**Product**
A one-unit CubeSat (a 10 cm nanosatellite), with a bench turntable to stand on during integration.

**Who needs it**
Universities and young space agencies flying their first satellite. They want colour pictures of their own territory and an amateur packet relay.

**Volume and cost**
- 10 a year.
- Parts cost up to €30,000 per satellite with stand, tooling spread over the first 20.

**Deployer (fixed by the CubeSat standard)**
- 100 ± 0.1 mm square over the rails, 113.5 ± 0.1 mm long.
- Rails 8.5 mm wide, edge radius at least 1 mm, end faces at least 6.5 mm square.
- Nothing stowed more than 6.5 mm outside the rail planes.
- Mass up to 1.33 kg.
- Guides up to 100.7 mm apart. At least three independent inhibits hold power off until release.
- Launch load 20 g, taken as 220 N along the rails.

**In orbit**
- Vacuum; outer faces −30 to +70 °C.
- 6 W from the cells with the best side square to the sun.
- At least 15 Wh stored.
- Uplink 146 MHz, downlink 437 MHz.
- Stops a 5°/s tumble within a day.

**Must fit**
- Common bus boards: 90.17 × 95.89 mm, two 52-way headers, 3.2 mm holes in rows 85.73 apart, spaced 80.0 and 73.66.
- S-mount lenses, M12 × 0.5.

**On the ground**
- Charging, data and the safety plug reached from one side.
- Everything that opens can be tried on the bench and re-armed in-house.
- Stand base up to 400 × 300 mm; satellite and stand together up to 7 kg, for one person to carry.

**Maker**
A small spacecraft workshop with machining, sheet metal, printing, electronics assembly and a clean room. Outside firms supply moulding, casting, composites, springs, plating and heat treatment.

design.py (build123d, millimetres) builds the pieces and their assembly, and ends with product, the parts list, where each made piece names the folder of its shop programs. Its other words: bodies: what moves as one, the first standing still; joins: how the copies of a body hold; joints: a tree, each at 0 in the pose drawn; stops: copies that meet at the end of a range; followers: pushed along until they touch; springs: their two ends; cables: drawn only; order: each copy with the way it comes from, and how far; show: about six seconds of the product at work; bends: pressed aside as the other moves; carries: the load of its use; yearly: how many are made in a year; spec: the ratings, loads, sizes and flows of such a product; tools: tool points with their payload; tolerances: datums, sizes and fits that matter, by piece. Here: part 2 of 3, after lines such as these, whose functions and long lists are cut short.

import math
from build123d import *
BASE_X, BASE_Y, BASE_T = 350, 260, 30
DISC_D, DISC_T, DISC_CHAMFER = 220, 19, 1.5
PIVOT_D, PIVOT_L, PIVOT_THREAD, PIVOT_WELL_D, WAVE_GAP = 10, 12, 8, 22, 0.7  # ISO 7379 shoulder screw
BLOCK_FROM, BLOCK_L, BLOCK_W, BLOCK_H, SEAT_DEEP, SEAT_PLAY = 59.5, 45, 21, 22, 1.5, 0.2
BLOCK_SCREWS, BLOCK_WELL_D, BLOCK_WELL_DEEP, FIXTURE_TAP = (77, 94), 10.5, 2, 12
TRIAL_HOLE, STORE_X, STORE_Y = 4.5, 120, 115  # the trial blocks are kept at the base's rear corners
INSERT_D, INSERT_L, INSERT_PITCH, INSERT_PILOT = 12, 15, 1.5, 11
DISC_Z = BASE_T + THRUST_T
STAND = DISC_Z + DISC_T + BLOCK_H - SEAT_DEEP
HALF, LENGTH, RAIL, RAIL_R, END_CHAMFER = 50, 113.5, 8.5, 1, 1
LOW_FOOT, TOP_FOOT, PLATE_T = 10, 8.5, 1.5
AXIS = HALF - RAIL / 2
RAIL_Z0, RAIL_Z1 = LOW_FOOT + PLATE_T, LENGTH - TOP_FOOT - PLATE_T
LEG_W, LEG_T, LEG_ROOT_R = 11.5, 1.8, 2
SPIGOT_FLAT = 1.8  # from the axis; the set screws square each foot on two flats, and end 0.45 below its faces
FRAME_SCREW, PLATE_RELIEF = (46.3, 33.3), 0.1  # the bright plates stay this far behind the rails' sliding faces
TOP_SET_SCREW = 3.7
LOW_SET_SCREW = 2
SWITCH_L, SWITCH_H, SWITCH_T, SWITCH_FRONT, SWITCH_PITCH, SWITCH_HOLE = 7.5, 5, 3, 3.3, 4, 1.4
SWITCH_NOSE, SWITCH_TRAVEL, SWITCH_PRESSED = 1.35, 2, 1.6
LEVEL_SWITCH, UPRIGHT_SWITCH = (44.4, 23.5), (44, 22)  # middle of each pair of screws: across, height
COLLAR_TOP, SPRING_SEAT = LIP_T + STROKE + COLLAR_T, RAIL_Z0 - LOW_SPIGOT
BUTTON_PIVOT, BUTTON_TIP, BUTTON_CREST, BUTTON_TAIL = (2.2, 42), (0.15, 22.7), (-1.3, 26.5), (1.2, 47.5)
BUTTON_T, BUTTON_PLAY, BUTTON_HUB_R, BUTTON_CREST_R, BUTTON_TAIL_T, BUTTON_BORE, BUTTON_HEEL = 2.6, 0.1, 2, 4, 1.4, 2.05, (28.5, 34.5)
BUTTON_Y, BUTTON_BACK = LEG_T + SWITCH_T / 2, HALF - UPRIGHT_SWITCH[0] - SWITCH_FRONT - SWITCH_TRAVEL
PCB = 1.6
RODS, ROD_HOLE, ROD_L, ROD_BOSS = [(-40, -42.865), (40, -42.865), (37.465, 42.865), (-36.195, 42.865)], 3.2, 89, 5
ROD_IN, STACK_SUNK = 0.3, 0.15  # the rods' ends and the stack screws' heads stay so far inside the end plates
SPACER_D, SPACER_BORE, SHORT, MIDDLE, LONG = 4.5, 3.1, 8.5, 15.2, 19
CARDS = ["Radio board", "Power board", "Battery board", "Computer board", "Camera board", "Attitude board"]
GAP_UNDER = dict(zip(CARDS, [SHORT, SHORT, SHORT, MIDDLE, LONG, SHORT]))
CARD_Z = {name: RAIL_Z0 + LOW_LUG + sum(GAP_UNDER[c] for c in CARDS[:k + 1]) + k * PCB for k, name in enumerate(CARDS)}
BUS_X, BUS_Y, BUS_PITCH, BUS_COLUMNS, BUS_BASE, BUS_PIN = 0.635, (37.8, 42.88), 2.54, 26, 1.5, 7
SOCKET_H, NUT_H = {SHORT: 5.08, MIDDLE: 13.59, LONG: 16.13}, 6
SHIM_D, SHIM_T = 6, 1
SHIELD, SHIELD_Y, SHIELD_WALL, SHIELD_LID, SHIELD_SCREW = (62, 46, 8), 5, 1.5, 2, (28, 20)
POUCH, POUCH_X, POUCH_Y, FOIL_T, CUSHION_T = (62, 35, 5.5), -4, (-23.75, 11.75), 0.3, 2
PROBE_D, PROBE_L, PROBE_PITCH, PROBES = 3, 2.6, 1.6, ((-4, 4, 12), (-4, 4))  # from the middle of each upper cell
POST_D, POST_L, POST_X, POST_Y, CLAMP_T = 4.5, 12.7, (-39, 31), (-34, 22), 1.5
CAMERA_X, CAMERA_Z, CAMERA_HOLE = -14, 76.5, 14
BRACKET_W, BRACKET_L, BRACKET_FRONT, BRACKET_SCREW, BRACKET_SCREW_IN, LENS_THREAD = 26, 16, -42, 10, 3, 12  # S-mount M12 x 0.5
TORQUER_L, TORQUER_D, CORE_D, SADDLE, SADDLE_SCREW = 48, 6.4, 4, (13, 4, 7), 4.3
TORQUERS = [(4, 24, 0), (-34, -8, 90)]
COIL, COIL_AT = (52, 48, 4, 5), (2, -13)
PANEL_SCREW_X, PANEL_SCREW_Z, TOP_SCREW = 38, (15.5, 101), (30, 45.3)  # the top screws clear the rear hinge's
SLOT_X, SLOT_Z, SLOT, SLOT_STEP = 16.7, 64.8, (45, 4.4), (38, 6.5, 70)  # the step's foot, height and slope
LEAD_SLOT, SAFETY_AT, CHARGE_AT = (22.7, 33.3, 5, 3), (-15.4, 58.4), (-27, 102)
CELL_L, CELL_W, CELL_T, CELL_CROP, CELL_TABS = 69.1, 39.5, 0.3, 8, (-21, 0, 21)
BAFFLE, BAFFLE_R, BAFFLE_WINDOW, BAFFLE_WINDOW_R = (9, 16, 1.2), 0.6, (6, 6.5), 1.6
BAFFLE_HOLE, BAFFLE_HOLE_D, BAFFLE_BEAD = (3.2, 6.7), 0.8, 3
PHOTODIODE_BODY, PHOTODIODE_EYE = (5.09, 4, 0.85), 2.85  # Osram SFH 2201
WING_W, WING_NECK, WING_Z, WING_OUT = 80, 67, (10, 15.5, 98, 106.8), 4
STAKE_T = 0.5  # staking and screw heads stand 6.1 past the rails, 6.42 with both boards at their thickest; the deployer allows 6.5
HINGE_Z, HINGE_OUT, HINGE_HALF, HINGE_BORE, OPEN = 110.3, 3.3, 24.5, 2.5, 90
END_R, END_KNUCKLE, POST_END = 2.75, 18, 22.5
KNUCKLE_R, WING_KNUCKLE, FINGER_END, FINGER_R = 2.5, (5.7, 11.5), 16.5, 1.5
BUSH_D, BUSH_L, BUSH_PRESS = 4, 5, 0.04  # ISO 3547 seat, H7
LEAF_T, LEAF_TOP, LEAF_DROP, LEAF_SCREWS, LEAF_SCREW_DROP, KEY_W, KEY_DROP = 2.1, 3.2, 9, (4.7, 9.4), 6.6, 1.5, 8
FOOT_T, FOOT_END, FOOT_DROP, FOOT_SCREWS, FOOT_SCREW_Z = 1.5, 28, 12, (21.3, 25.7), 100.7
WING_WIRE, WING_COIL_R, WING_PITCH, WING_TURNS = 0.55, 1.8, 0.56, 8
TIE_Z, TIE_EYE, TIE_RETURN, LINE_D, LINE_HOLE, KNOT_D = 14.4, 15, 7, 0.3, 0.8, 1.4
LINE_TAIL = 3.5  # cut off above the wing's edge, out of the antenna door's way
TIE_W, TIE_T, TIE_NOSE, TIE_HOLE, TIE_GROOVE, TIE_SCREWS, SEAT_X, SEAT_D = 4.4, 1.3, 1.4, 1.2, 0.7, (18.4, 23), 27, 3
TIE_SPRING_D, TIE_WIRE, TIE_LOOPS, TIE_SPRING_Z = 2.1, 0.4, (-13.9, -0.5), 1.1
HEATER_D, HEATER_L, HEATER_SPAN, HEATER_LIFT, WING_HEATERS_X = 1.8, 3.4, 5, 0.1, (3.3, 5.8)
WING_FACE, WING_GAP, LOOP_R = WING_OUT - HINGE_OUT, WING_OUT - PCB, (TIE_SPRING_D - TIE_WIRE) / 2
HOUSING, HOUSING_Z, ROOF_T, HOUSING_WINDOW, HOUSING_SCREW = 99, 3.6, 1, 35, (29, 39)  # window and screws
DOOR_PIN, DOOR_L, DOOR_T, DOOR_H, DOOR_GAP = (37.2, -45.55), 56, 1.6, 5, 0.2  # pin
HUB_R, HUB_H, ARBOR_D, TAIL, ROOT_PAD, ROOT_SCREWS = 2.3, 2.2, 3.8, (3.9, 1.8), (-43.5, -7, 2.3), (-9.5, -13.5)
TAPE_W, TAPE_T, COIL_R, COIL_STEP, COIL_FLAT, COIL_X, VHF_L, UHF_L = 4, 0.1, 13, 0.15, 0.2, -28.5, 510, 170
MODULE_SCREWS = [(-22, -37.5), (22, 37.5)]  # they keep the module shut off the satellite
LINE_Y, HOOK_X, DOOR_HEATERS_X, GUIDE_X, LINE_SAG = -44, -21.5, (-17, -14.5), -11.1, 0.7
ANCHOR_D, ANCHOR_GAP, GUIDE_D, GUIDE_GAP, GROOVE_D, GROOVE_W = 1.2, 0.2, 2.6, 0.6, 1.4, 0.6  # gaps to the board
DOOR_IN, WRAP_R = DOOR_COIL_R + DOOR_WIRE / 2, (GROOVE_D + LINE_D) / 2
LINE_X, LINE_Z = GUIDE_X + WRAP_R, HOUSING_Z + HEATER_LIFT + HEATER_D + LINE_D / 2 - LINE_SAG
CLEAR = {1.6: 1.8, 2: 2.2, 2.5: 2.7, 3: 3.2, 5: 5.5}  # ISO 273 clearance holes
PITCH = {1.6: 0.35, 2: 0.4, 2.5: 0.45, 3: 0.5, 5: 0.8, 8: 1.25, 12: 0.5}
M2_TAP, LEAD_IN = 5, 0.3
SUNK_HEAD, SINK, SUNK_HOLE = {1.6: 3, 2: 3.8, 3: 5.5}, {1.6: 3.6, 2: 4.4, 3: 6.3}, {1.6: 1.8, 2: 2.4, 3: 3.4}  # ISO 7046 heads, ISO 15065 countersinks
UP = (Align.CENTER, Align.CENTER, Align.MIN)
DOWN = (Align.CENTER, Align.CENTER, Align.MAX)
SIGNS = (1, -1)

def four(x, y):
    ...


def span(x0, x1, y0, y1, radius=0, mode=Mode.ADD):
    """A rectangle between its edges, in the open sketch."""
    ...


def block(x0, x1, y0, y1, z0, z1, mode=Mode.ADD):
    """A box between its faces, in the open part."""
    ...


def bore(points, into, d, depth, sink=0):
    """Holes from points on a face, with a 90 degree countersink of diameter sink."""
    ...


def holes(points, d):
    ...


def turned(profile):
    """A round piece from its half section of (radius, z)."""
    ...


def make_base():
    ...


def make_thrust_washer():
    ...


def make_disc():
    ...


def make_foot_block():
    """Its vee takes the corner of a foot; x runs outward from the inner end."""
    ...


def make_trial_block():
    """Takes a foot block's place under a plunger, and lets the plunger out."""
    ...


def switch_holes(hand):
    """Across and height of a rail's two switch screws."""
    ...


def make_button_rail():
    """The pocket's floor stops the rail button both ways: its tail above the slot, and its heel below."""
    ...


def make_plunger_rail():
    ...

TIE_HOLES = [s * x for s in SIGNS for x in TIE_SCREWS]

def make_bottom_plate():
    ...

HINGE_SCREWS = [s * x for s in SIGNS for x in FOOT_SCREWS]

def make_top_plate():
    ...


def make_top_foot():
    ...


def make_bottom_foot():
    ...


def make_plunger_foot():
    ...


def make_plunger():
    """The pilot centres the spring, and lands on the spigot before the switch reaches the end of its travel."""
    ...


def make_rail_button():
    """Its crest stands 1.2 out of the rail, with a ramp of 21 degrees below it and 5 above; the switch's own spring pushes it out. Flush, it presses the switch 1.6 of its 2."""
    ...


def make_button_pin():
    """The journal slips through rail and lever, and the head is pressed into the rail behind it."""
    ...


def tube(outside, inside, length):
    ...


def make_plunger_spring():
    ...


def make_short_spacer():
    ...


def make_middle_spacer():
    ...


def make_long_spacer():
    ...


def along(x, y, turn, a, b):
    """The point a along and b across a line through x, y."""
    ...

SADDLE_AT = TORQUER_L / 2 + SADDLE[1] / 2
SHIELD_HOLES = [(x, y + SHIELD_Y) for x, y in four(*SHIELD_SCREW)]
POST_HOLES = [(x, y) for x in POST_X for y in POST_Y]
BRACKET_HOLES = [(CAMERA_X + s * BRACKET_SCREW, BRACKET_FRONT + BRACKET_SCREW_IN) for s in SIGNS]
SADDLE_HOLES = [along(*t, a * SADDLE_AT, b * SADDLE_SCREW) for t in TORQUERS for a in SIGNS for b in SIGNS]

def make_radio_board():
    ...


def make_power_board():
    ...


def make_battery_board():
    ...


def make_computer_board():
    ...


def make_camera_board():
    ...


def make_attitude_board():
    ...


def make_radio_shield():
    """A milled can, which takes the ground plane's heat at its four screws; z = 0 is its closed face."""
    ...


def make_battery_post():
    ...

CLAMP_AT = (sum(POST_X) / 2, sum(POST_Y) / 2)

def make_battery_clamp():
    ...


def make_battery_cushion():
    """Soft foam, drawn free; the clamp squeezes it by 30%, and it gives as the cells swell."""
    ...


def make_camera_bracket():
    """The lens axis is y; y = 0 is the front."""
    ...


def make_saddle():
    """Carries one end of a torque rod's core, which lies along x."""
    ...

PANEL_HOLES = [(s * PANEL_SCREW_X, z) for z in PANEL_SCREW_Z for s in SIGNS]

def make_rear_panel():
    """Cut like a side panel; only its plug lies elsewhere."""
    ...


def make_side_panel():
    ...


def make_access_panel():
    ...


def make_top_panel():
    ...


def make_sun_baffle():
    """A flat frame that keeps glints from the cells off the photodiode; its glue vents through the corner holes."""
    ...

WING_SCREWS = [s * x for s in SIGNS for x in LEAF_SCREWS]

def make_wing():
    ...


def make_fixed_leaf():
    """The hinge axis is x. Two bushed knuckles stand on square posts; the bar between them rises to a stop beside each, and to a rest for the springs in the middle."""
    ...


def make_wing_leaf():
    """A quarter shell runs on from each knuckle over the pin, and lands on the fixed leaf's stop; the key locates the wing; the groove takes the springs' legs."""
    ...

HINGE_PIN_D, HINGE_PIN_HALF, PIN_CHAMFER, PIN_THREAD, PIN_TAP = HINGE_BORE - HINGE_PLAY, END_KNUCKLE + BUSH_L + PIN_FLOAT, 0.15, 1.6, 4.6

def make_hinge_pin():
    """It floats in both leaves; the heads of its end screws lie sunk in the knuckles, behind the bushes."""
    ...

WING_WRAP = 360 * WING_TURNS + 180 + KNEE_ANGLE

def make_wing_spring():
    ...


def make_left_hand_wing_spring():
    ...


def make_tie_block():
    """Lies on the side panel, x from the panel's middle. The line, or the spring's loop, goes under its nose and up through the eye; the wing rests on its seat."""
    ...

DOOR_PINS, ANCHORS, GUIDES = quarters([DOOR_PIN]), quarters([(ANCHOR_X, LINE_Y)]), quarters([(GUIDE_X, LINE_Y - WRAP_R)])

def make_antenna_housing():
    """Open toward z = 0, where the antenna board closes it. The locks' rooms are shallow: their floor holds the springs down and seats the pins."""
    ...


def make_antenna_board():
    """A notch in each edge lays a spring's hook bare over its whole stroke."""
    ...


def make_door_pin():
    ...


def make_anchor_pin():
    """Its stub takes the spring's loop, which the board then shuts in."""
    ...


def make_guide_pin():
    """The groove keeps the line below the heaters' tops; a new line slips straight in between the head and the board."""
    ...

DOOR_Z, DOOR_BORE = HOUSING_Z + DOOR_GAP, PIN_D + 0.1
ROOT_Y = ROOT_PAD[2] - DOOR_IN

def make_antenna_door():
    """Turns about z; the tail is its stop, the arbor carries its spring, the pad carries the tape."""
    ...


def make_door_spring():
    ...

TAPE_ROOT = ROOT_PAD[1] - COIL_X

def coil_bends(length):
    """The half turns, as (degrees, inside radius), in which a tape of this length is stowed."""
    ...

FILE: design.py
def tape(length):
    """A quarter-wave element, straight when free and drawn as stowed, coiled about y. Its root lies on z = 0, at -x."""
    # Flat where a tape measure is cambered: it straightens when weightless, and is laid on a table to open on the ground
    with BuildPart() as element:
        with BuildSketch(Plane.XZ):
            with BuildLine():
                ends = []
                for lift in (0, TAPE_T):
                    edge = Line((-TAPE_ROOT, lift), (0, lift))
                    for angle, radius in coil_bends(length):
                        edge = JernArc(edge @ 1, edge % 1, radius + TAPE_T - lift, angle)
                        edge = Line(edge @ 1, edge @ 1 + (edge % 1) * COIL_FLAT)
                    ends.append(edge @ 1)
                Line(*ends)
                Line((-TAPE_ROOT, 0), (-TAPE_ROOT, TAPE_T))
            make_face()
        extrude(amount=TAPE_W / 2, both=True)
        bore([(COIL_X - x, 0, 0) for x in ROOT_SCREWS], (0, 0, 1), CLEAR[1.6], TAPE_T)
    return element.part


def make_vhf_tape():
    return tape(VHF_L)


def make_uhf_tape():
    return tape(UHF_L)


# ======== Bought parts
def hex_socket(top, across, deep):
    with Locations((0, 0, top - deep)):
        add(Solid.extrude(Face(Wire.make_polygon([along(0, 0, 60 * k, across / math.sqrt(3), 0) for k in range(6)])), (0, 0, deep)), mode=Mode.SUBTRACT)


def cross_recess(top, across, deep):
    with Locations((0, 0, top)):
        Box(across, across / 5, deep, align=DOWN, mode=Mode.SUBTRACT)
        Box(across / 5, across, deep, align=DOWN, mode=Mode.SUBTRACT)


def shank(d, length):
    return [(0, -length), (0.38 * d, -length), (d / 2, 0.12 * d - length)]


def pan_screw(d, length):
    with BuildPart() as screw:
        add(turned([*shank(d, length), (d / 2, 0), (d, 0), (d, 0.82 * d), (0, 0.82 * d)]))
        fillet(screw.edges().group_by(Axis.Z)[-1], 0.45 * d)
        cross_recess(0.82 * d, 1.1 * d, 0.5 * d)
    return screw.part


def flat_screw(d, length):
    """Ultra-low head, which keeps the wings inside the deployer's 6.5."""
    with BuildPart() as screw:
        add(turned([*shank(d, length), (d / 2, 0), (d, 0), (d, d / 4 - 0.15), (d - 0.15, d / 4), (0, d / 4)]))
        hex_socket(d / 4, 0.6 * d, 0.45 * d)
    return screw.part


def sunk_screw(d, length):
    with BuildPart() as screw:
        add(turned([*shank(d, length), (d / 2, (d - SINK[d]) / 2), (SUNK_HEAD[d] / 2, (SUNK_HEAD[d] - SINK[d]) / 2), (SUNK_HEAD[d] / 2, 0), (0, 0)]))
        cross_recess(0, d, 0.35 * d)
    return screw.part


def set_screw():
    with BuildPart() as screw:
        add(turned([*shank(1.6, 2), (0.8, 0), (0, 0)]))
        hex_socket(0, 0.7, 0.8)
    return screw.part


def button_screw():
    with BuildPart() as screw:
        with BuildSketch(Plane.XZ):
            with BuildLine():
                Polyline((1.9, 2.75), (0, 2.75), *shank(5, 30), (2.5, 0), (4.75, 0), (4.75, 0.4))
                RadiusArc((4.75, 0.4), (1.9, 2.75), -5)
            make_face()
        revolve(axis=Axis.Z)
        hex_socket(2.75, 3, 1.6)
    return screw.part


def shoulder_screw():
    r = (PIVOT_D - 0.05) / 2
    with BuildPart() as screw:
        add(turned([*shank(PIVOT_THREAD, 13), (PIVOT_THREAD / 2, 0), (r, 0), (r, PIVOT_L), (8, PIVOT_L), (8, PIVOT_L + 7), (0, PIVOT_L + 7)]))
        hex_socket(PIVOT_L + 7, 5, 4)
    return screw.part


def pillar():
    with BuildPart() as nut:
        with BuildSketch():
            RegularPolygon(4.5 / 2, 6, major_radius=False)
            holes([(0, 0)], 3)
        extrude(amount=NUT_H)
    return nut.part


def pin(d, z0, z1):
    return turned([(0, z0), (0.4 * d, z0), (d / 2, z0 + d / 10), (d / 2, z1 - d / 10), (0.4 * d, z1), (0, z1)])


SWITCH_STEM = 0.4  # of the free button, inside the case


def switch_case():
    """Lies on z = 0, with its holes on y = 0; its button stands out toward -y."""
    with BuildPart() as case:
        block(-SWITCH_L / 2, SWITCH_L / 2, -SWITCH_FRONT, SWITCH_H - SWITCH_FRONT, 0, SWITCH_T)
        bore([(s * SWITCH_PITCH / 2, 0, 0) for s in SIGNS], (0, 0, 1), SWITCH_HOLE, SWITCH_T)
        block(SWITCH_NOSE - 0.65, SWITCH_NOSE + 0.65, -SWITCH_FRONT, SWITCH_STEM + SWITCH_TRAVEL - SWITCH_FRONT, 0.35, SWITCH_T - 0.35, Mode.SUBTRACT)
    return case.part


def switch_button():
    with BuildPart() as button:
        block(SWITCH_NOSE - 0.6, SWITCH_NOSE + 0.6, -SWITCH_FRONT - SWITCH_TRAVEL, SWITCH_STEM - SWITCH_FRONT, 0.4, SWITCH_T - 0.4)
    return button.part


def bus_socket(gap):
    with BuildPart() as socket:
        Box(BUS_COLUMNS * BUS_PITCH + 0.5, 2 * BUS_PITCH - 0.1, SOCKET_H[gap], align=UP)
        with Locations((0, 0, SOCKET_H[gap])):
            with GridLocations(BUS_PITCH, BUS_PITCH, BUS_COLUMNS, 2):
                Box(0.9, 0.9, SOCKET_H[gap] + BUS_PIN + 0.5 - gap, align=DOWN, mode=Mode.SUBTRACT)
    return socket.part


def bus_pins():
    with BuildPart() as header:
        Box(BUS_COLUMNS * BUS_PITCH, 2 * BUS_PITCH - 0.1, BUS_BASE, align=UP)
        with GridLocations(BUS_PITCH, BUS_PITCH, BUS_COLUMNS, 2):
            Box(0.64, 0.64, BUS_PIN, align=UP)
    return header.part


WIRE_OUT, WIRE_UP = 3.8, 1.7  # where the wires leave a harness plug
GRIP = 0.02  # a plug is this much tight a side


def harness_socket(ways):
    """Side entry, 1.25 pitch; the mouth looks to -y and has a keyway."""
    half = (ways - 1) * 1.25 / 2 + 1.5
    with BuildPart() as socket:
        block(-half, half, -2.6, 1.6, 0, 3.4)
        block(-half - 1.7, half + 1.7, -2, 0.8, 0, 0.3)
        block(0.6 - half, half - 0.6, -2.6, 0.6, 0.5, 2.8, Mode.SUBTRACT)
        block(-0.5, 0.5, -2.6, 0.6, 2.8, 3.4, Mode.SUBTRACT)
    return socket.part


def harness_plug(ways):
    half = (ways - 1) * 1.25 / 2 + 1.5
    with BuildPart() as plug:
        block(0.6 - GRIP - half, half - 0.6 + GRIP, -2.6, 0.6, 0.5, 2.8)
        block(-0.45, 0.45, -2.6, 0.2, 2.8, 3.2)
        block(-half, half, -WIRE_OUT, -2.6, 0.3, 3.2)
    return plug.part


def coax_jack():
    with BuildPart() as jack:
        Box(2.6, 2.6, 0.35, align=UP)
        Cylinder(1, 1.25, align=UP)
    return jack.part


def coax_plug():
    with BuildPart() as plug:
        with Locations((0, 0, 0.35)):
            Cylinder(1.4, 2.05, align=UP)
            Cylinder(1 - GRIP, 0.9, align=UP, mode=Mode.SUBTRACT)
        block(-0.8, 0.8, -WIRE_OUT, -1.1, 1, 2.4)
    return plug.part


def service_socket():
    with BuildPart() as socket:
        block(-15.5, 15.5, -4.5, 2.5, 0, 5.4)
        block(-14.3, 14.3, -4.5, -0.5, 1.2, 4.4, Mode.SUBTRACT)
        block(-13, 13, -4, -0.5, 2.3, 3.3)
    return socket.part


def charge_socket():
    with BuildPart() as socket:
        block(-2.9, 2.9, -2.5, 2.2, 0, 4)
        block(-2.2, 2.2, -2.5, 1, 0.6, 3, Mode.SUBTRACT)
        block(-0.9, 0.9, -2.5, -1, 3, 4, Mode.SUBTRACT)
    return socket.part


SAFETY = (6, 6.4, 3, 1.8)  # width, height, socket depth, plug head


def safety_socket():
    with BuildPart() as socket:
        Box(*SAFETY[:3], align=UP)
        block(-2.3, 2.3, -2, 2, 0.5, SAFETY[2], Mode.SUBTRACT)
        block(-0.6, 0.6, 2, 2.7, 0.5, SAFETY[2], Mode.SUBTRACT)
    return socket.part


def safety_plug():
    with BuildPart() as plug:
        with Locations((0, 0, SAFETY[2])):
            Box(*SAFETY[:2], SAFETY[3], align=UP)
        chamfer(plug.edges().group_by(Axis.Z)[-1], 0.3)
        block(-2.3 - GRIP, 2.3 + GRIP, -2, 2, 0.5, SAFETY[2])
        block(-0.5, 0.5, 2, 2.6, 0.5, SAFETY[2])
    return plug.part


def solar_cell():
    with BuildPart() as cell:
        with BuildSketch() as outline:
            Rectangle(CELL_L, CELL_W)
            chamfer(outline.vertices().group_by(Axis.Y)[-1], CELL_CROP)
        extrude(amount=CELL_T)
    return cell.part


def photodiode():
    """Its chip lies sunk in the middle of the case."""
    with BuildPart() as diode:
        Box(*PHOTODIODE_BODY, align=UP)
        with Locations((0, 0, PHOTODIODE_BODY[2])):
            Box(PHOTODIODE_EYE, PHOTODIODE_EYE, 0.4, align=DOWN, mode=Mode.SUBTRACT)
    return diode.part


def cell_tab():
    with BuildPart() as tab:
        Box(6, 0.9, CELL_T, align=UP)
    return tab.part


def lump(length, width, height, corner):
    with BuildPart() as piece:
        with BuildSketch():
            RectangleRounded(length, width, corner)
        extrude(amount=height)
        fillet(piece.edges().group_by(Axis.Z)[-1], 0.9 * min(height, corner))
    return piece.part


def sensor_staking():
    with BuildPart() as staking:
        add(lump(9, 8.5, 1.6, 3))
        Box(3, 1.6, 1.1, align=UP, mode=Mode.SUBTRACT)
    return staking.part


def socket_staking():
    with BuildPart() as staking:
        with Locations((0, 1.2, 0)):
            add(lump(10, 8.4, SAFETY[2], 3))
        Box(*SAFETY[:3], align=UP, mode=Mode.SUBTRACT)
    return staking.part


def heater():
    """An axial resistor that stands on its leads; the tie line presses on its body."""
    axis = HEATER_LIFT + HEATER_D / 2
    with BuildPart() as resistor:
        with Locations((0, 0, axis)):
            Cylinder(HEATER_D / 2, HEATER_L, rotation=(0, 90, 0))
            Cylinder(0.25, HEATER_SPAN, rotation=(0, 90, 0))
        with GridLocations(HEATER_SPAN, 0, 2, 1):
            Box(0.6, 0.6, axis + 0.3, align=UP)
    return resistor.part


def tie_spring():
    """Drawn stretched, its coils as a plain tube along x; z = 0 is the side panel's face."""
    with BuildPart() as spring:
        with BuildSketch(Plane.YZ.offset(TIE_LOOPS[0] + ANCHOR_D / 2)):
            with Locations((0, TIE_SPRING_Z)):
                Circle(TIE_SPRING_D / 2)
                Circle(TIE_SPRING_D / 2 - TIE_WIRE, mode=Mode.SUBTRACT)
        extrude(amount=TIE_LOOPS[1] - TIE_LOOPS[0] - ANCHOR_D)
        with Locations(*[(x, 0, TIE_SPRING_Z) for x in TIE_LOOPS]):
            Torus(LOOP_R, TIE_WIRE / 2, rotation=(90, 0, 0))
    return spring.part


def wing_line():
    """An eye on the spring, a run that both heaters lift, under the tie block's nose, and a loop through the wing's two holes, knotted outside."""
    half, eye, outside = LINE_D / 2, TIE_LOOPS[1] + LOOP_R, WING_GAP + PCB
    back, rise, knot = TIE_RETURN + (LINE_HOLE - LINE_D) / 2 - 0.05, TIE_EYE - (LINE_HOLE - LINE_D) / 2 + 0.05, (TIE_RETURN + TIE_EYE) / 2
    over, under = HEATER_LIFT + HEATER_D + half, TIE_GROOVE - half
    path = [(eye + TIE_WIRE / 2 + half, TIE_SPRING_Z), (WING_HEATERS_X[0] - 0.3, over), (WING_HEATERS_X[1] + 0.2, over), (TIE_EYE - TIE_NOSE, under), (rise, under)]
    with BuildPart() as line:
        with BuildSketch(Plane.XZ):
            Polygon(*[(x, z - half) for x, z in path], *[(x, z + half) for x, z in reversed(path)], align=None)
            span(rise - half, rise + half, under - half, WING_GAP)
            span(back - half, rise + half, WING_GAP - LINE_D, outside + LINE_D)
            span(back + half, rise - half, WING_GAP, outside, mode=Mode.SUBTRACT)
        extrude(amount=half, both=True)
        with BuildSketch(Plane.XY.offset(TIE_SPRING_Z)):
            with Locations((eye, 0)):
                Circle(TIE_WIRE / 2 + LINE_D)
            holes([(eye, 0)], TIE_WIRE)
        extrude(amount=half, both=True)
        block(knot - half, knot + half, -LINE_TAIL, 0, outside, outside + LINE_D)
        with Locations((knot, 0, outside)):
            Cylinder(KNOT_D / 2, STAKE_T, align=UP)
    return line.part


def door_line():
    """An eye on the spring, a run that both heaters lift, a quarter turn round the guide pin, and a knot outside the door; the long run lies on the x axis."""
    half, eye, (x, y), outside = LINE_D / 2, HOOK_X + LOOP_R, (GUIDE_X, -WRAP_R), DOOR_PIN[1] - DOOR_IN - DOOR_T - LINE_Y
    path = [(eye + TIE_WIRE / 2 + half, 0), (DOOR_HEATERS_X[0] - 0.3, LINE_SAG), (DOOR_HEATERS_X[1] + 0.3, LINE_SAG), (x - GUIDE_D / 2, 0), (x, 0)]
    with BuildPart() as line:
        with BuildSketch(Plane.XZ):
            Polygon(*[(x, z - half) for x, z in path], *[(x, z + half) for x, z in reversed(path)], align=None)
            with Locations((eye, 0)):
                Circle(TIE_WIRE / 2 + LINE_D)
            holes([(eye, 0)], TIE_WIRE)
        extrude(amount=half, both=True)
        with BuildSketch():
            with Locations((x, y)):
                Circle(WRAP_R + half)
            holes([(x, y)], GROOVE_D)
            span(x, x + GUIDE_D, y, y + GUIDE_D, mode=Mode.INTERSECT)
            span(LINE_X - half, LINE_X + half, outside, y)
        extrude(amount=half, both=True)
        with Locations((LINE_X, outside, 0)):
            Cylinder(KNOT_D / 2, STAKE_T, rotation=(90, 0, 0), align=UP)
    return line.part


def pouch_cell():
    with BuildPart() as cell:
        Box(*POUCH, align=UP)
        fillet(cell.edges().filter_by(Axis.X), 1.5)
    return cell.part


def cell_thermistor():
    """Stands on its leads and their solder fillets, with the flat of its head on the end of an upper cell."""
    height = FOIL_T + 1.5 * POUCH[2]
    with BuildPart() as probe:
        with Locations((0, 0, height)):
            Cylinder(PROBE_D / 2, PROBE_L, rotation=(0, 90, 0))
        with GridLocations(0, PROBE_PITCH, 1, 2):
            Box(0.4, 0.4, height, align=UP)
            Cone(0.6, 0.3, 0.4, align=UP)
    return probe.part


def heater_foil():
    with BuildPart() as foil:
        Box(POUCH[0], POUCH_Y[1] - POUCH_Y[0] + POUCH[1], FOIL_T, align=UP)
    return foil.part


def lens():
    """Its thread runs from z = 0 down to -11."""
    with BuildPart() as barrel:
        add(turned([(0, -11), (5.7, -11), (6, -10.7), (6, 0), (7, 0), (7, 5.5), (6.5, 6), (5, 6), (4.5, 4.5), (0, 4.5)]))
        with BuildSketch(Plane.XZ):
            with BuildLine():
                Polyline((0, 5.6), (0, 4.5), (4, 4.5))
                RadiusArc((4, 4.5), (0, 5.6), -7.8)
            make_face()
        revolve(axis=Axis.Z)
    return barrel.part


def sensor_module():
    with BuildPart() as module:
        with BuildSketch():
            RectangleRounded(BRACKET_W - 1, 13, 1.5)
            holes([(s * BRACKET_SCREW, 0) for s in SIGNS], CLEAR[2])
        extrude(amount=PCB)
        Box(7, 7, 1.2, align=DOWN)
        block(-6.5, 6.5, -5.5, -1.5, PCB, PCB + 2)
    return module.part


def torque_rod():
    r, c, end = TORQUER_D / 2, CORE_D / 2, TORQUER_L / 2
    return turned([(0, -end - SADDLE[1]), (c, -end - SADDLE[1]), (c, -end), (r, -end), (r, end), (c, end), (c, end + SADDLE[1]), (0, end + SADDLE[1])])


def air_coil():
    x, y, wide, high = COIL
    with BuildPart() as coil:
        with BuildSketch():
            RectangleRounded(x, y, wide + 3)
            RectangleRounded(x - 2 * wide, y - 2 * wide, 3, mode=Mode.SUBTRACT)
        extrude(amount=high)
    return coil.part


# ======== Places
SAT = Pos(Z=STAND)
SIDE = [SAT * Rot(Z=90 * k) for k in range(4)]  # front, right, rear, left
FACE = [side * Pos(Y=-HALF) * Rot(X=90) for side in SIDE]
PAIR, WINGED = [SIDE[0], SIDE[2]], [FACE[1], FACE[3], FACE[2]]
HINGE = [face * Pos(0, HINGE_Z, HINGE_OUT) for face in WINGED]
DOOR = [side * Pos(*DOOR_PIN, DOOR_Z) for side in SIDE]
CARD = {name: SAT * Pos(Z=z) for name, z in CARD_Z.items()}
FLIP = Rot(X=180)
TOP_FEET = [side * Pos(-AXIS, -AXIS, RAIL_Z1 + PLATE_T) for side in SIDE]
LOW_FEET = [side * Pos(-AXIS, -AXIS, LOW_FOOT) * Rot(Z=90) * FLIP for side in SIDE]
PLUNGERS = [side * Pos(AXIS, -AXIS) for side in PAIR]
SWITCHES = [side * Pos(LEVEL_SWITCH[0], LEG_T - HALF + SWITCH_T, LEVEL_SWITCH[1]) * Rot(X=90) for side in PAIR] \
    + [side * Pos(-UPRIGHT_SWITCH[0], LEG_T - HALF, UPRIGHT_SWITCH[1]) * Rot(X=-90) * Rot(Z=-90) for side in PAIR]
BUTTON_RAILS = [side * Pos(-HALF, -HALF) for side in PAIR]
TIES = [face * Pos(0, TIE_Z, PCB) for face in WINGED]
DOOR_TIES = [side * Pos(HOOK_X, LINE_Y, LINE_Z) * Rot(X=90) * Pos(-TIE_LOOPS[1], 0, -TIE_SPRING_Z) for side in SIDE]
BRACKET = SAT * Pos(CAMERA_X, BRACKET_FRONT, CAMERA_Z)
SENSOR = BRACKET * Pos(Y=BRACKET_L) * Rot(X=-90)
TORQUER_PLACES = [CARD["Attitude board"] * Pos(x, y, PCB) * Rot(Z=turn) for x, y, turn in TORQUERS]
BOARDS = {**{name: [place] for name, place in CARD.items()},
          "Access panel": [FACE[0]], "Rear panel": [FACE[2]], "Side panel": WINGED[:2], "Wing": [face * Pos(Z=WING_OUT) for face in WINGED],
          "Top panel": [SAT * Pos(Z=RAIL_Z1 + PLATE_T)], "Antenna board": [SAT * Pos(Z=HOUSING_Z - PCB)]}

# What is soldered or bonded to each board: x, y, turn, and 1 on top or -1 underneath
EDGE_X, PANEL_PLUG, CORNER_PLUG, TOP_PLUG, ANTENNA_PLUG = 37.5, (-17, 60), (22, 54), (28, -2), (3.5, 2)
SWITCH_PLUG_Y, CORNER_PLUG_Y, COAX_X, RADIO_COAX_Y, ANTENNA_COAX_Y, SERVICE_Y = 29, 14, 10, -28, -5, -45
WIRE_STAKE, WING_PAD_Z = (38, 91), 102.5
FEED_PAD, FEED_LOOP_X, FEED_LOOP_Z, FEED_LOOP_R = (-9, 2.4), -13, 1.1, 1.6  # from the door's pin
HINGE_WIRES = ((31.9, 0.8), (31, 0.8), (30.1, 0.6))  # place and diameter
BUS = [(BUS_X, y, 0, 1) for y in BUS_Y]
POWER_PLUGS = [(s * EDGE_X, s * y, s * 90, 1) for s in SIGNS for y in (PANEL_PLUG[0], TOP_PLUG[1], CORNER_PLUG_Y)]  # right, top, rear, left, antenna, access
LOOMS = {"Power board": POWER_PLUGS[:-1], "Rear panel": [(*CORNER_PLUG, -90, -1)], "Side panel": [(*PANEL_PLUG, 0, -1)],
         "Top panel": [(*TOP_PLUG, 90, -1)], "Antenna board": [(*ANTENNA_PLUG, -90, 1)]}
ACCESS_LOOM = {"Power board": POWER_PLUGS[-1:], "Access panel": LOOMS["Rear panel"]}
PAIRS = {"Power board": [(x, y, math.copysign(90, x), 1) for x, y in four(EDGE_X, SWITCH_PLUG_Y)]}
COAX = {"Radio board": [(s * COAX_X, RADIO_COAX_Y, 0, -1) for s in SIGNS], "Antenna board": [(s * COAX_X, ANTENNA_COAX_Y, 0, 1) for s in SIGNS]}
FITTED = {
    "Solar cell": {"Top panel": [(s * 29.95, 0, -s * 90, 1) for s in SIGNS],
                   "Wing": [(0, 80.75, 0, 1), (0, 40.25, 0, 1), (0, 77.5, 0, -1), (0, 37, 0, -1)],
                   "Side panel": [(0, 78.4, 0, 1), (0, 38.4, 0, 1)], "Rear panel": [(0, 78.4, 0, 1), (0, 38.4, 0, 1)],
                   "Antenna board": [(s * 21.5, 0, -s * 90, -1) for s in SIGNS]},
    "Cell tab": {"Wing": [(x, y, 0, 1) for y in (60.5, 20) for x in CELL_TABS], "Top panel": [(s * 9.7, y, 90, 1) for s in SIGNS for y in CELL_TABS]},
    "Short bus socket": {name: BUS for name, above in zip(CARDS, CARDS[1:]) if GAP_UNDER[above] == SHORT},
    "Middle bus socket": {"Battery board": BUS},
    "Long bus socket": {"Computer board": BUS},
    "Bus pins": {name: [(x, y, 0, -1) for x, y, _, _ in BUS] for name in CARDS[1:]},
    "Loom socket": LOOMS, "Loom plug": LOOMS, "Access socket": ACCESS_LOOM, "Access plug": ACCESS_LOOM,
    "Switch socket": PAIRS, "Switch plug": PAIRS, "Coax jack": COAX, "Coax plug": COAX,
    "Service socket": {"Computer board": [(SLOT_X, SERVICE_Y, 0, 1)]},
    "Charge socket": {"Access panel": [(*CHARGE_AT, 180, 1)]},
    "Safety socket": {"Access panel": [(*SAFETY_AT, 0, 1)]},
    "Heater": {**dict.fromkeys(("Side panel", "Rear panel"), [(x, TIE_Z, 90, 1) for x in WING_HEATERS_X]),
               "Antenna board": [(*along(0, 0, 90 * k, x, LINE_Y), 90 * k + 90, 1) for k in range(4) for x in DOOR_HEATERS_X]},
    "Cell thermistor": {"Battery board": [(POUCH_X - (POUCH[0] + PROBE_L) / 2, y + offset, 0, 1) for y, offsets in zip(POUCH_Y, PROBES) for offset in offsets]},
    "Photodiode": {"Top panel": [(0, 0, 90, 1)]}, "Sun baffle": {"Top panel": [(0, 0, 0, 1)]},
    "Heater foil": {"Battery board": [(POUCH_X, sum(POUCH_Y) / 2, 0, 1)]},
    "Air coil": {"Attitude board": [(*COIL_AT, 0, 1)]},
    "Tab staking": {"Top panel": [(s * 7.5, y, 90, 1) for s in SIGNS for y in CELL_TABS] + [(x, y, 0, 1) for x, y in four(29, 36.5)],
                    "Wing": [(x, 17.8, 0, 1) for x in CELL_TABS] + [(s * 36.5, 77.5, 90, 1) for s in SIGNS]},
    "Baffle staking": {"Top panel": [(0, s * (BAFFLE[1] + BAFFLE_BEAD) / 2, 0, 1) for s in SIGNS]},
    "Sensor staking": {"Top panel": [(0, 21, 0, 1)], "Access panel": [(12.3, 34, 0, 1)]},
    "Socket staking": {"Access panel": [(*SAFETY_AT, 0, 1)]},
    "Bead staking": {"Access panel": [(CHARGE_AT[0] + s * 4.5, CHARGE_AT[1], 90, 1) for s in SIGNS] + [(18.6, 31.8, 90, 1)],
                     **dict.fromkeys(("Side panel", "Rear panel"), [(s * WIRE_STAKE[0], WIRE_STAKE[1], 90, 1) for s in SIGNS])},
    "Wire staking": {"Antenna board": [(*along(*pin_, 90 * k, *FEED_PAD), 90 * k, 1) for k, pin_ in enumerate(DOOR_PINS)],
                     "Wing": [(s * HINGE_WIRES[1][0], WING_PAD_Z + 0.8, 0, -1) for s in SIGNS], "Top panel": [(3.5, 30, 90, 1)]},
}
PLUGGED = {"Loom plug": "Loom socket", "Access plug": "Access socket", "Switch plug": "Switch socket", "Coax plug": "Coax jack"}


def spot(x, y, turn, side):
    return Pos(x, y, PCB * (side > 0)) * Rot(Z=turn) * Rot(Y=180 * (side < 0))


def fittings(piece):
    """For each copy of a fitted piece: its name, its board's name and its place."""
    found = [(f"{board}-{k + 1}", place * spot(*s)) for board, spots in FITTED[piece].items() for k, place in enumerate(BOARDS[board]) for s in spots]
    return [(f"{piece}-{n + 1}", board, place) for n, (board, place) in enumerate(found)]


def fitted(piece, shape):
    return [place * shape for _, _, place in fittings(piece)]


def copies(shape, frames, places=(Pos(),)):
    return [frame * place * shape for frame in frames for place in places]


def at(points, z, turn=Pos()):
    return [Pos(x, y, z) * turn for x, y in points]


def spacers(shape, gap):
    return copies(shape, [CARD[name] for name in CARDS if GAP_UNDER[name] == gap], at(RODS, -gap))


SET_SCREWS = [place * Rot(Z=turn) * Pos(0, -SPIGOT_FLAT - 2, z) * Rot(X=90) for feet, z in ((TOP_FEET, TOP_SET_SCREW), (LOW_FEET, LOW_SET_SCREW)) for place in feet for turn in (0, -90)]
WING_SPRING_L = WING_PITCH * WING_WRAP / 360
RIGHT_COILS, LEFT_COILS = ([hinge * Pos(X=s * (WING_SPRING_L - WING_KNUCKLE[0]) / 2) * Rot(Y=-90) for hinge in HINGE] for s in SIGNS)
DOOR_SPRINGS = [door * Pos(Z=HUB_H + 0.35) for door in DOOR]
TAPE_PLACE = Pos(COIL_X, ROOT_Y, DOOR_H / 2) * Rot(X=-90) * Rot(Z=180)
SAFETY_PLACE = FACE[0] * spot(*SAFETY_AT, 0, 1)
POUCHES = [CARD["Battery board"] * Pos(POUCH_X, y, PCB + FOIL_T + k * POUCH[2]) for k in range(2) for y in POUCH_Y]

if __name__ == "__main__":
    m1_6x4, m2x5, m2x6, low_m2x4, low_m2x6 = pan_screw(1.6, 4), pan_screw(2, 5), pan_screw(2, 6), flat_screw(2, 4), flat_screw(2, 6)
    washer, grub = tube(6, CLEAR[2.5], 0.5), set_screw()
    DIAGONALS = [Rot(Z=45 + 90 * k) * Pos(Z=DISC_Z + DISC_T) for k in range(4)]
    STORES = [Pos(s * STORE_X, STORE_Y, BASE_T) * Rot(Z=90 - 90 * s) * Pos(X=-BLOCK_FROM) for s in SIGNS]
    assembly = Compound(children=[
        Pos() * make_base(),  # Base-1
        Pos(Z=BASE_T - INSERT_L) * tube(INSERT_D, PIVOT_THREAD, INSERT_L),  # Pivot insert-1
        Pos(Z=BASE_T) * make_thrust_washer(),  # Thrust washer-1
        Pos(Z=DISC_Z) * make_disc(),  # Disc-1
        Pos(Z=BASE_T + PIVOT_L - WAVE_GAP) * tube(21, 10.5, WAVE_GAP),  # Wave washer-1
        Pos(Z=BASE_T) * shoulder_screw(),  # Pivot screw-1
        *copies(make_foot_block(), DIAGONALS, [Pos(X=BLOCK_FROM)]),  # Foot block
        *copies(make_trial_block(), STORES, [Pos(X=BLOCK_FROM)]),  # Trial block
        *copies(button_screw(), DIAGONALS + STORES, [Pos(r, 0, BLOCK_H - BLOCK_WELL_DEEP) for r in BLOCK_SCREWS]),  # Block screw
        SAT * Pos(Z=LOW_FOOT) * make_bottom_plate(),  # Bottom plate-1
        SAT * Pos(Z=RAIL_Z1 + PLATE_T) * FLIP * make_top_plate(),  # Top plate-1
        *copies(make_button_rail(), PAIR, [Pos(-HALF, -HALF, RAIL_Z0)]),  # Button rail
        *copies(make_plunger_rail(), PAIR, [Pos(HALF, -HALF, RAIL_Z0)]),  # Plunger rail

        *copies(sunk_screw(2, 6), [SAT], at(four(*FRAME_SCREW), LOW_FOOT, FLIP) + at(four(*FRAME_SCREW), RAIL_Z1 + PLATE_T)),  # Frame screw
        *copies(make_top_foot(), TOP_FEET),  # Top foot
        *copies(make_bottom_foot(), LOW_FEET[0::2]),  # Bottom foot
        *copies(make_plunger_foot(), LOW_FEET[1::2]),  # Plunger foot
        *copies(grub, SET_SCREWS),  # Foot screw
        *copies(make_plunger(), PLUNGERS),  # Plunger
        *copies(make_plunger_spring(), PLUNGERS, [Pos(Z=COLLAR_TOP)]),  # Plunger spring
        *copies(make_rail_button(), BUTTON_RAILS, [Pos(Y=BUTTON_Y + BUTTON_T / 2) * Rot(X=90)]),  # Rail button
        *copies(make_button_pin(), BUTTON_RAILS, [Pos(BUTTON_PIVOT[0], LEG_W - LEAD_IN, BUTTON_PIVOT[1]) * Rot(X=90)]),  # Button pin
        *copies(switch_case(), SWITCHES),  # Switch
        *copies(switch_button(), [place * Pos(Y=SWITCH_PRESSED) for place in SWITCHES[:2]] + SWITCHES[2:]),  # Switch button
        *copies(sunk_screw(1.6, 5), PAIR, [Pos(x - hand * HALF, -HALF, z + RAIL_Z0) * Rot(X=90) for hand in (-1, 1) for x, z in switch_holes(hand)]),  # Switch screw
        *copies(pin(3, -ROD_L, 0), [SAT], at(RODS, LOW_FOOT + ROD_IN + ROD_L)),  # Stack rod
        *copies(tube(SHIM_D, CLEAR[3], SHIM_T), [CARD["Attitude board"]], at(RODS, PCB)),  # Stack shim
        *copies(pillar(), [CARD["Attitude board"]], at(RODS, PCB + SHIM_T)),  # Stack nut
        *copies(sunk_screw(3, 5), [SAT], at(RODS, RAIL_Z1 + PLATE_T - STACK_SUNK)),  # Stack screw
        *spacers(make_short_spacer(), SHORT),  # Short spacer
        *spacers(make_middle_spacer(), MIDDLE),  # Middle spacer
        *spacers(make_long_spacer(), LONG),  # Long spacer
        CARD["Radio board"] * make_radio_board(),  # Radio board-1
        CARD["Power board"] * make_power_board(),  # Power board-1
        CARD["Battery board"] * make_battery_board(),  # Battery board-1
        CARD["Computer board"] * make_computer_board(),  # Computer board-1
        CARD["Camera board"] * make_camera_board(),  # Camera board-1
        CARD["Attitude board"] * make_attitude_board(),  # Attitude board-1
        CARD["Radio board"] * Pos(0, SHIELD_Y, -SHIELD[2]) * make_radio_shield(),  # Radio shield-1
        *copies(m2x6, [CARD["Radio board"]], at(SHIELD_HOLES, PCB)),  # Shield screw
        *copies(pouch_cell(), POUCHES),  # Pouch cell
        *copies(make_battery_post(), [CARD["Battery board"]], at(POST_HOLES, PCB)),  # Battery post
        CARD["Battery board"] * Pos(*CLAMP_AT, PCB + POST_L - CUSHION_T) * make_battery_cushion(),  # Battery cushion-1
        CARD["Battery board"] * Pos(*CLAMP_AT, PCB + POST_L) * make_battery_clamp(),  # Battery clamp-1
        *copies(m2x5, [CARD["Battery board"]], at(POST_HOLES, 0, FLIP)),  # Post screw
        *copies(low_m2x4, [CARD["Battery board"]], at(POST_HOLES, PCB + POST_L + CLAMP_T)),  # Clamp screw
        BRACKET * make_camera_bracket(),  # Camera bracket-1
        BRACKET * Pos(Y=-1.5) * Rot(X=90) * lens(),  # Lens-1
        BRACKET * Pos(0, BRACKET_SCREW_IN, -LENS_THREAD / 2 - 2) * FLIP * grub,  # Focus lock screw-1
        SENSOR * sensor_module(),  # Image sensor-1
        *copies(m2x5, [SENSOR], [Pos(s * BRACKET_SCREW, 0, PCB) for s in SIGNS]),  # Sensor screw
        *copies(m2x5, [CARD["Camera board"]], at(BRACKET_HOLES, PCB)),  # Bracket screw
        *copies(torque_rod(), TORQUER_PLACES, [Pos(Z=SADDLE[2] / 2) * Rot(Y=90)]),  # Torque rod
        *copies(make_saddle(), TORQUER_PLACES, [Pos(X=s * SADDLE_AT) for s in SIGNS]),  # Saddle
        *copies(m2x6, [CARD["Attitude board"]], at(SADDLE_HOLES, 0, FLIP)),  # Saddle screw
        FACE[0] * make_access_panel(),  # Access panel-1
        FACE[2] * make_rear_panel(),  # Rear panel-1
        *copies(make_side_panel(), BOARDS["Side panel"]),  # Side panel
        *copies(make_top_panel(), BOARDS["Top panel"]),  # Top panel
        *copies(washer, BOARDS["Access panel"], at(PANEL_HOLES, PCB)) + copies(washer, BOARDS["Top panel"], at(four(*TOP_SCREW), PCB)),  # Panel washer
        *copies(panel_screw := pan_screw(2.5, 6), BOARDS["Access panel"], at(PANEL_HOLES, PCB + 0.5)) + copies(panel_screw, BOARDS["Top panel"], at(four(*TOP_SCREW), PCB + 0.5)),  # Panel screw
        *copies(flat_screw(2.5, 6), WINGED, at(PANEL_HOLES, PCB)),  # Side screw
        SAFETY_PLACE * safety_plug(),  # Safety plug-1
        *copies(make_fixed_leaf(), HINGE),  # Fixed leaf
        *copies(make_wing_leaf(), HINGE),  # Wing leaf
        *copies(make_hinge_pin(), HINGE, [Rot(Y=90)]),  # Hinge pin
        *copies(tube(BUSH_D + BUSH_PRESS, HINGE_BORE, BUSH_L), HINGE, [Pos(X=s * END_KNUCKLE) * Rot(Y=s * 90) for s in SIGNS]),  # Hinge bush
        *copies(m1_6x4, HINGE, [Pos(X=s * HINGE_PIN_HALF) * Rot(Y=s * 90) for s in SIGNS]),  # Pin screw
        *copies(make_wing_spring(), RIGHT_COILS),  # Wing spring
        *copies(make_left_hand_wing_spring(), LEFT_COILS),  # Left-hand wing spring
        *copies(flat_screw(2, 8), WINGED, [Pos(x, FOOT_SCREW_Z, PCB + FOOT_T) for x in HINGE_SCREWS]),  # Hinge screw
        *copies(make_wing(), BOARDS["Wing"]),  # Wing
        *copies(low_m2x4, BOARDS["Wing"], [Pos(x, HINGE_Z - LEAF_SCREW_DROP, PCB) for x in WING_SCREWS]),  # Wing screw
        *copies(make_tie_block(), TIES, [Pos(), Rot(Z=180)]),  # Tie block
        *copies(low_m2x6, TIES, [Pos(x, 0, TIE_T) for x in TIE_HOLES]),  # Tie screw
        *copies(tie_spring(), TIES + DOOR_TIES),  # Tie spring
        *copies(wing_line(), TIES),  # Wing line
        SAT * Pos(Z=HOUSING_Z) * make_antenna_housing(),  # Antenna housing-1
        *copies(make_antenna_board(), BOARDS["Antenna board"]),  # Antenna board
        *copies(make_door_pin(), [SAT], at(DOOR_PINS, HOUSING_Z)),  # Door pin
        *copies(make_anchor_pin(), [SAT], at(ANCHORS, HOUSING_Z)),  # Anchor pin
        *copies(make_guide_pin(), [SAT], at(GUIDES, HOUSING_Z)),  # Guide pin
        *copies(make_antenna_door(), DOOR),  # Antenna door
        *copies(make_door_spring(), DOOR_SPRINGS),  # Door spring
        *copies(make_vhf_tape(), DOOR[0::2], [TAPE_PLACE]),  # VHF tape
        *copies(make_uhf_tape(), DOOR[1::2], [TAPE_PLACE]),  # UHF tape
        *copies(m1_6x4, DOOR, [Pos(x, ROOT_Y + TAPE_T, DOOR_H / 2) * Rot(X=-90) for x in ROOT_SCREWS]),  # Root screw
        *copies(door_line(), SIDE, [Pos(0, LINE_Y, LINE_Z)]),  # Door line
        *copies(flat_screw(2.5, 12), BOARDS["Antenna board"], at(four(*HOUSING_SCREW), 0, FLIP)),  # Housing screw
        *copies(low_m2x6, BOARDS["Antenna board"], at(MODULE_SCREWS, 0, FLIP)),  # Module screw
        *fitted("Solar cell", solar_cell()),  # Solar cell
        *fitted("Cell tab", cell_tab()),  # Cell tab
        *fitted("Short bus socket", bus_socket(SHORT)),  # Short bus socket
        *fitted("Middle bus socket", bus_socket(MIDDLE)),  # Middle bus socket
        *fitted("Long bus socket", bus_socket(LONG)),  # Long bus socket
        *fitted("Bus pins", bus_pins()),  # Bus pins
        *fitted("Loom socket", harness_socket(6)),  # Loom socket
        *fitted("Loom plug", harness_plug(6)),  # Loom plug
        *fitted("Access socket", harness_socket(8)),  # Access socket
        *fitted("Access plug", harness_plug(8)),  # Access plug
        *fitted("Switch socket", harness_socket(2)),  # Switch socket
        *fitted("Switch plug", harness_plug(2)),  # Switch plug
        *fitted("Coax jack", coax_jack()),  # Coax jack
        *fitted("Coax plug", coax_plug()),  # Coax plug
        *fitted("Service socket", service_socket()),  # Service socket
        *fitted("Charge socket", charge_socket()),  # Charge socket
        *fitted("Safety socket", safety_socket()),  # Safety socket
        *fitted("Heater", heater()),  # Heater
        *fitted("Cell thermistor", cell_thermistor()),  # Cell thermistor
        *fitted("Photodiode", photodiode()),  # Photodiode
        *fitted("Sun baffle", make_sun_baffle()),  # Sun baffle
        *fitted("Heater foil", heater_foil()),  # Heater foil
        *fitted("Air coil", air_coil()),  # Air coil
        *fitted("Tab staking", lump(9, 3.5, STAKE_T, 1.5)),  # Tab staking
        *fitted("Baffle staking", lump(BAFFLE_BEAD, BAFFLE_BEAD, BAFFLE[2], 1.4)),  # Baffle staking
        *fitted("Sensor staking", sensor_staking()),  # Sensor staking
        *fitted("Socket staking", socket_staking()),  # Socket staking
        *fitted("Bead staking", lump(5, 3.2, 2.3, 1.5)),  # Bead staking
        *fitted("Wire staking", lump(4, 2, 0.9, 0.9)),  # Wire staking
    ])


# ======== Product
def each(piece, *numbers):
    """Names of copies: each("Pin", 4) gives the first four, each("Pin", 5, 8) the next four."""
    first, last = numbers if len(numbers) == 2 else (1, numbers[0])
    return [f"{piece}-{n}" for n in range(first, last + 1)]


def point(frame, x=0, y=0, z=0):
    return [round(v, 3) + 0 for v in (frame * Pos(x, y, z)).position]


def way(frame, x=0, y=0, z=1):
    return [round(v, 4) + 0 for v in (frame * Pos(x, y, z)).position - frame.position]


def put(names, direction=None, travel=20):
    names = [names] if isinstance(names, str) else names
    return {"put": names, "from": list(direction), "travel": travel} if direction else {"put": names}


def group(name, *steps):
    return {"group": name, "steps": list(steps)}


def fitted_on(board):
    return [name for piece in FITTED for name, host, _ in fittings(piece) if host == board]


def comes_later(piece, board):
    """Plugs on the power board are mated, and the hinge wires are staked, on the satellite."""
    return (piece in PLUGGED and board == "Power board-1") or (piece, board[:-2]) in (("Bead staking", "Side panel"), ("Bead staking", "Rear panel"), ("Wire staking", "Wing"))


def populate(board):
    """The steps that fit a board's cells, sockets, plugs and staking."""
    steps = [put(board)]
    for piece in FITTED:
        for name, host, place in fittings(piece):
            if host != board or comes_later(piece, board):
                continue
            if piece.endswith("staking"):
                steps.append({"put": [name], "in_place": "poured"})
            elif piece in ("Loom plug", "Access plug"):
                steps.append({"put": [name], "path": [way(place, 0, -4.5, 0), way(place, 0, 0, 10)]})
            else:
                steps.append(put(name, way(place), 20))
    return steps


def mate(piece, *numbers):
    """Plugs go into the power board through the open sides."""
    return [put(name, way(place, 0, -1, 0), 15) for n in numbers for name, _, place in [fittings(piece)[n - 1]]]


def made(name, material, finish, **more):
    return {name: {"folder": name.lower().replace(" ", "_").replace("-", "_"), "material": material, "finish": finish, **more}}


def bought(name, what, material, finish, grams, **more):
    return {name: {"bought": what, "material": material, "finish": finish, "grams": grams, **more}}


def standard(name, what, finish="stainless steel"):
    return {name: {"bought": what, "finish": finish}}


def thread(d, start, end, male=True, pitch=None):
    return {"male": male, "d": d, "pitch": pitch or PITCH[d], "from": list(start), "to": list(end)}


def screw(name, kind, d, length, head=0):
    return bought(name, f"{kind} M{d}x{length}, A2", "stainless steel 304", "stainless steel", round(0.0062 * d * d * (length + d), 2), threads=[thread(d, (0, 0, -head), (0, 0, -length))])


def cable(d, finish, *through):
    return {"d": d, "finish": finish, "through": [p for part in through for p in part]}


def via(body, frame, *points):
    """Points of a cable on one body: x, y, z and the direction there."""
    return [[body, point(frame, *p[:3]), way(frame, *p[3:])] for p in points]


BLACK, BRIGHT, STEEL, ACETAL = "aluminium 7075-T6", "aluminium 6061-T6", "stainless steel 303", "acetal (POM)"
SPRING_STEEL, ANODISED, FIXTURE, WHITE, RTV = "stainless spring steel 301", "#24272d anodised", "#33334a plastic", "#f4efe4 plastic", "#f2672f rubber"
LOW_HEAD, SUNK = "ultra-low head socket screw", "ISO 7046 countersunk screw"
ABOVE, BELOW = (0, 0, 1), (0, 0, -1)
WINGS, DOORS = ["right wing", "left wing", "rear wing"], ["front door", "right door", "rear door", "left door"]
TAPES = ["VHF tape-1", "UHF tape-1", "VHF tape-2", "UHF tape-2"]
HOUSING_PINS = each("Door pin", 4) + each("Anchor pin", 4) + each("Guide pin", 4)
SWITCH_NAME = "long-stroke detector switch 7.5 x 5 x 3, normally closed, opens at 0.4 of 2 mm travel, 0.35 N, 30 V 0.1 A"
LIFT = 60

# Every screw in the satellite is set in a low-outgassing thread locker
pieces = {
    **made("Base", ACETAL, FIXTURE), **made("Disc", ACETAL, FIXTURE), **made("Foot block", ACETAL, "#26262e plastic"), **made("Trial block", ACETAL, "red plastic"), **made("Thrust washer", "PTFE", "white plastic"),
    **standard("Block screw", "ISO7380 M5x30", "blackened steel"),
    **bought("Wave washer", "wave spring 10.5 x 21, free height 1.6, 30 N at 0.7", SPRING_STEEL, "stainless steel", 0.5, flexible=True),
    **bought("Pivot insert", "self-tapping threaded insert M8 / M12 x 1.5 x 15", "stainless steel 303", "stainless steel", 6,
             threads=[thread(PIVOT_THREAD, (0, 0, 0), (0, 0, INSERT_L), False), thread(INSERT_D, (0, 0, INSERT_L), (0, 0, 0), pitch=-INSERT_PITCH)]),
    **bought("Pivot screw", "ISO 7379 shoulder screw 10 x 12, M8", "stainless steel 304", "stainless steel", 22, threads=[thread(PIVOT_THREAD, (0, 0, 0), (0, 0, -13))]),
    **made("Bottom plate", BRIGHT, "aluminium"), **made("Top plate", BRIGHT, "aluminium"),
    **made("Button rail", BLACK, ANODISED), **made("Plunger rail", BLACK, ANODISED),
    **made("Top foot", BLACK, ANODISED), **made("Bottom foot", BLACK, ANODISED), **made("Plunger foot", BLACK, ANODISED),
    **screw("Frame screw", SUNK, 2, 6, 1.2), **standard("Foot screw", "ISO4026 M1.6x2"),
    **made("Plunger", STEEL, "stainless steel"), **made("Plunger spring", SPRING_STEEL, "stainless steel"), **made("Button pin", STEEL, "stainless steel"),
    **made("Rail button", "PEEK", "#26262e plastic"),
    **bought("Switch", SWITCH_NAME, "PBT-GF30", "black plastic", 0.3),
    **bought("Switch button", SWITCH_NAME, "PBT-GF30", "red plastic", 0.01),
    **bought("Switch screw", "countersunk thread-forming screw for plastics 1.6 x 5, A2", "stainless steel 304", "stainless steel", 0.1,
             threads=[thread(1.6, (0, 0, -1), (0, 0, -5), pitch=-0.67)]),
    **standard("Stack rod", f"ROD M3x{ROD_L}"), **screw("Stack screw", SUNK, 3, 5, 1.65),
    **bought("Stack shim", "laminated shim washer 3.2 x 6 x 2 in layers of 0.05, peeled to suit, A2", "stainless steel 304", "stainless steel", 0.16),
    **bought("Stack nut", f"hexagon pillar M3 x {NUT_H}, 4.5 across flats, A2", "stainless steel 304", "stainless steel", 0.55, threads=[thread(3, (0, 0, 0), (0, 0, NUT_H), False)]),
    **made("Short spacer", BRIGHT, "aluminium"), **made("Middle spacer", BRIGHT, "aluminium"), **made("Long spacer", BRIGHT, "aluminium"),
    **{name: piece for board in CARDS for name, piece in made(board, "FR4", "#1d6b3a plastic").items()},
    **made("Radio shield", BRIGHT, "aluminium"), **standard("Shield screw", "ISO7045 M2x6"),
    **bought("Pouch cell", "lithium polymer cell 553562, 3.7 V 1.3 Ah, with protection circuit, watched by a thermistor", "PET", "#c9ccd2 plastic", 27),
    **bought("Cell thermistor", "leaded NTC thermistor 10 k, 103AT curve, epoxy head", "bakelite", "black plastic", 0.05),
    **bought("Heater foil", "polyimide foil heater with two windings, 7.4 V 1 W and 4.4 V 1 W, with thermostat and thermal fuse", "PET", "#c9821e plastic", 2),
    **made("Battery post", BRIGHT, "aluminium"), **made("Battery cushion", "foam", "grey rubber"), **made("Battery clamp", "aluminium 5052-H32", "aluminium"),
    **standard("Post screw", "ISO7045 M2x5"), **screw("Clamp screw", LOW_HEAD, 2, 4),
    **made("Camera bracket", BRIGHT, ANODISED), **standard("Focus lock screw", "ISO4026 M1.6x2"),
    **bought("Lens", "S-mount lens 8 mm f/2.8, back focus 5.3, M12 x 0.5", "glass", "#3f5a50 plastic", 8, threads=[thread(LENS_THREAD, (0, 0, 0), (0, 0, -11))]),
    **bought("Image sensor", "5 megapixel colour sensor module 3.3 V 0.4 W with flat cable", "FR4", "#1d6b3a plastic", 3),
    **standard("Sensor screw", "ISO7045 M2x5"), **standard("Bracket screw", "ISO7045 M2x5"),
    **bought("Torque rod", "magnetorquer rod 0.1 A m2, 5 V 50 ohm", "copper", "copper", 13),
    **bought("Air coil", "air-core magnetorquer coil 0.08 A m2, 5 V 50 ohm", "copper", "copper", 24),
    **made("Saddle", "PEEK", "#c9c5b4 plastic"), **standard("Saddle screw", "ISO7045 M2x6"),
    **made("Access panel", "FR4", "#2b414d plastic"), **made("Rear panel", "FR4", "#2b414d plastic"), **made("Side panel", "FR4", "#2b414d plastic"),
    **made("Top panel", "FR4", "#9a7a52 plastic"), **made("Wing", "FR4", "#2b414d plastic"), **made("Antenna board", "FR4", "#2b414d plastic"),
    **standard("Panel washer", "ISO7089 M2.5"), **standard("Panel screw", "ISO7045 M2.5x6"), **screw("Side screw", LOW_HEAD, 2.5, 6),
    **made("Fixed leaf", BLACK, "aluminium"), **made("Wing leaf", BLACK, "aluminium"),
    **made("Hinge pin", "stainless steel 420", "stainless steel"),  # takes the wing's blow on its stop: hardened, ground and demagnetised
    **bought("Hinge bush", f"iglidur G sleeve bearing {HINGE_BORE} x {BUSH_D} x {BUSH_L}, runs dry", "PA6-GF30", "#26262e plastic", 0.06),
    **made("Wing spring", SPRING_STEEL, "stainless steel"), **made("Left-hand wing spring", SPRING_STEEL, "stainless steel"),
    **made("Tie block", BLACK, ANODISED), **screw("Tie screw", LOW_HEAD, 2, 6),
    **bought("Tie spring", "extension spring 0.4 x 2.1 with open loops, free length 11.2, 2.3 N/mm, 8 N as fitted", SPRING_STEEL, "stainless steel", 0.12, flexible=True),
    **standard("Pin screw", "ISO7045 M1.6x4"), **screw("Hinge screw", LOW_HEAD, 2, 8), **screw("Wing screw", LOW_HEAD, 2, 4),
    **bought("Wing line", "braided Dyneema cord 0.3, with eye and knotted loop", "fabric", "white plastic", 0.01, flexible=True),
    **bought("Door line", "braided Dyneema cord 0.3, with eye and knot", "fabric", "white plastic", 0.01, flexible=True),
    **made("Antenna housing", BRIGHT, "aluminium"), **made("Door pin", STEEL, "stainless steel"), **made("Anchor pin", STEEL, "stainless steel"), **made("Guide pin", STEEL, "stainless steel"),
    **screw("Housing screw", LOW_HEAD, 2.5, 12), **screw("Module screw", LOW_HEAD, 2, 6),
    **made("Antenna door", "PEEK", "#c9c5b4 plastic"),
    **made("Door spring", SPRING_STEEL, "stainless steel"), **standard("Root screw", "ISO7045 M1.6x4"),
    **made("VHF tape", SPRING_STEEL, "brass", flexible=True), **made("UHF tape", SPRING_STEEL, "brass", flexible=True),
    **made("Sun baffle", BRIGHT, "#6b5750 anodised"), **bought("Photodiode", "SFH 2201 silicon photodiode, 8.1 mm2", "PA6-GF30", "#2f2b45 plastic", 0.04),
    **bought("Solar cell", "triple-junction solar cell 69.1 x 39.5 under cover glass, 2.35 V 1 W", "glass", "#231d2b plastic", 2.6),
    **bought("Cell tab", "silver-plated interconnector 6 x 0.9", "copper", "chrome", 0.01),
    **bought("Short bus socket", "PC/104 socket 2 x 26, 5.08 high, 3 A", "PBT-GF30", "black plastic", 5),
    **bought("Middle bus socket", "PC/104 socket 2 x 26, 13.59 high, 3 A", "PBT-GF30", "black plastic", 9),
    **bought("Long bus socket", "PC/104 socket 2 x 26, 16.13 high, 3 A", "PBT-GF30", "black plastic", 11),
    **bought("Bus pins", "PC/104 header 2 x 26, gilded pins in a moulded carrier, 3 A", "PBT-GF30", "black plastic", 3),  # they are the tails of the socket above
    **bought("Loom socket", "PicoBlade 53261-0671 socket, 6 way 1 A", "PA6", WHITE, 0.3), **bought("Loom plug", "PicoBlade 51021-0600 plug, 6 way 1 A", "PA6", WHITE, 0.2),
    **bought("Access socket", "PicoBlade 53261-0871 socket, 8 way 1 A", "PA6", WHITE, 0.4), **bought("Access plug", "PicoBlade 51021-0800 plug, 8 way 1 A", "PA6", WHITE, 0.25),
    **bought("Switch socket", "PicoBlade 53261-0271 socket, 2 way 1 A", "PA6", WHITE, 0.15), **bought("Switch plug", "PicoBlade 51021-0200 plug, 2 way 1 A", "PA6", WHITE, 0.1),
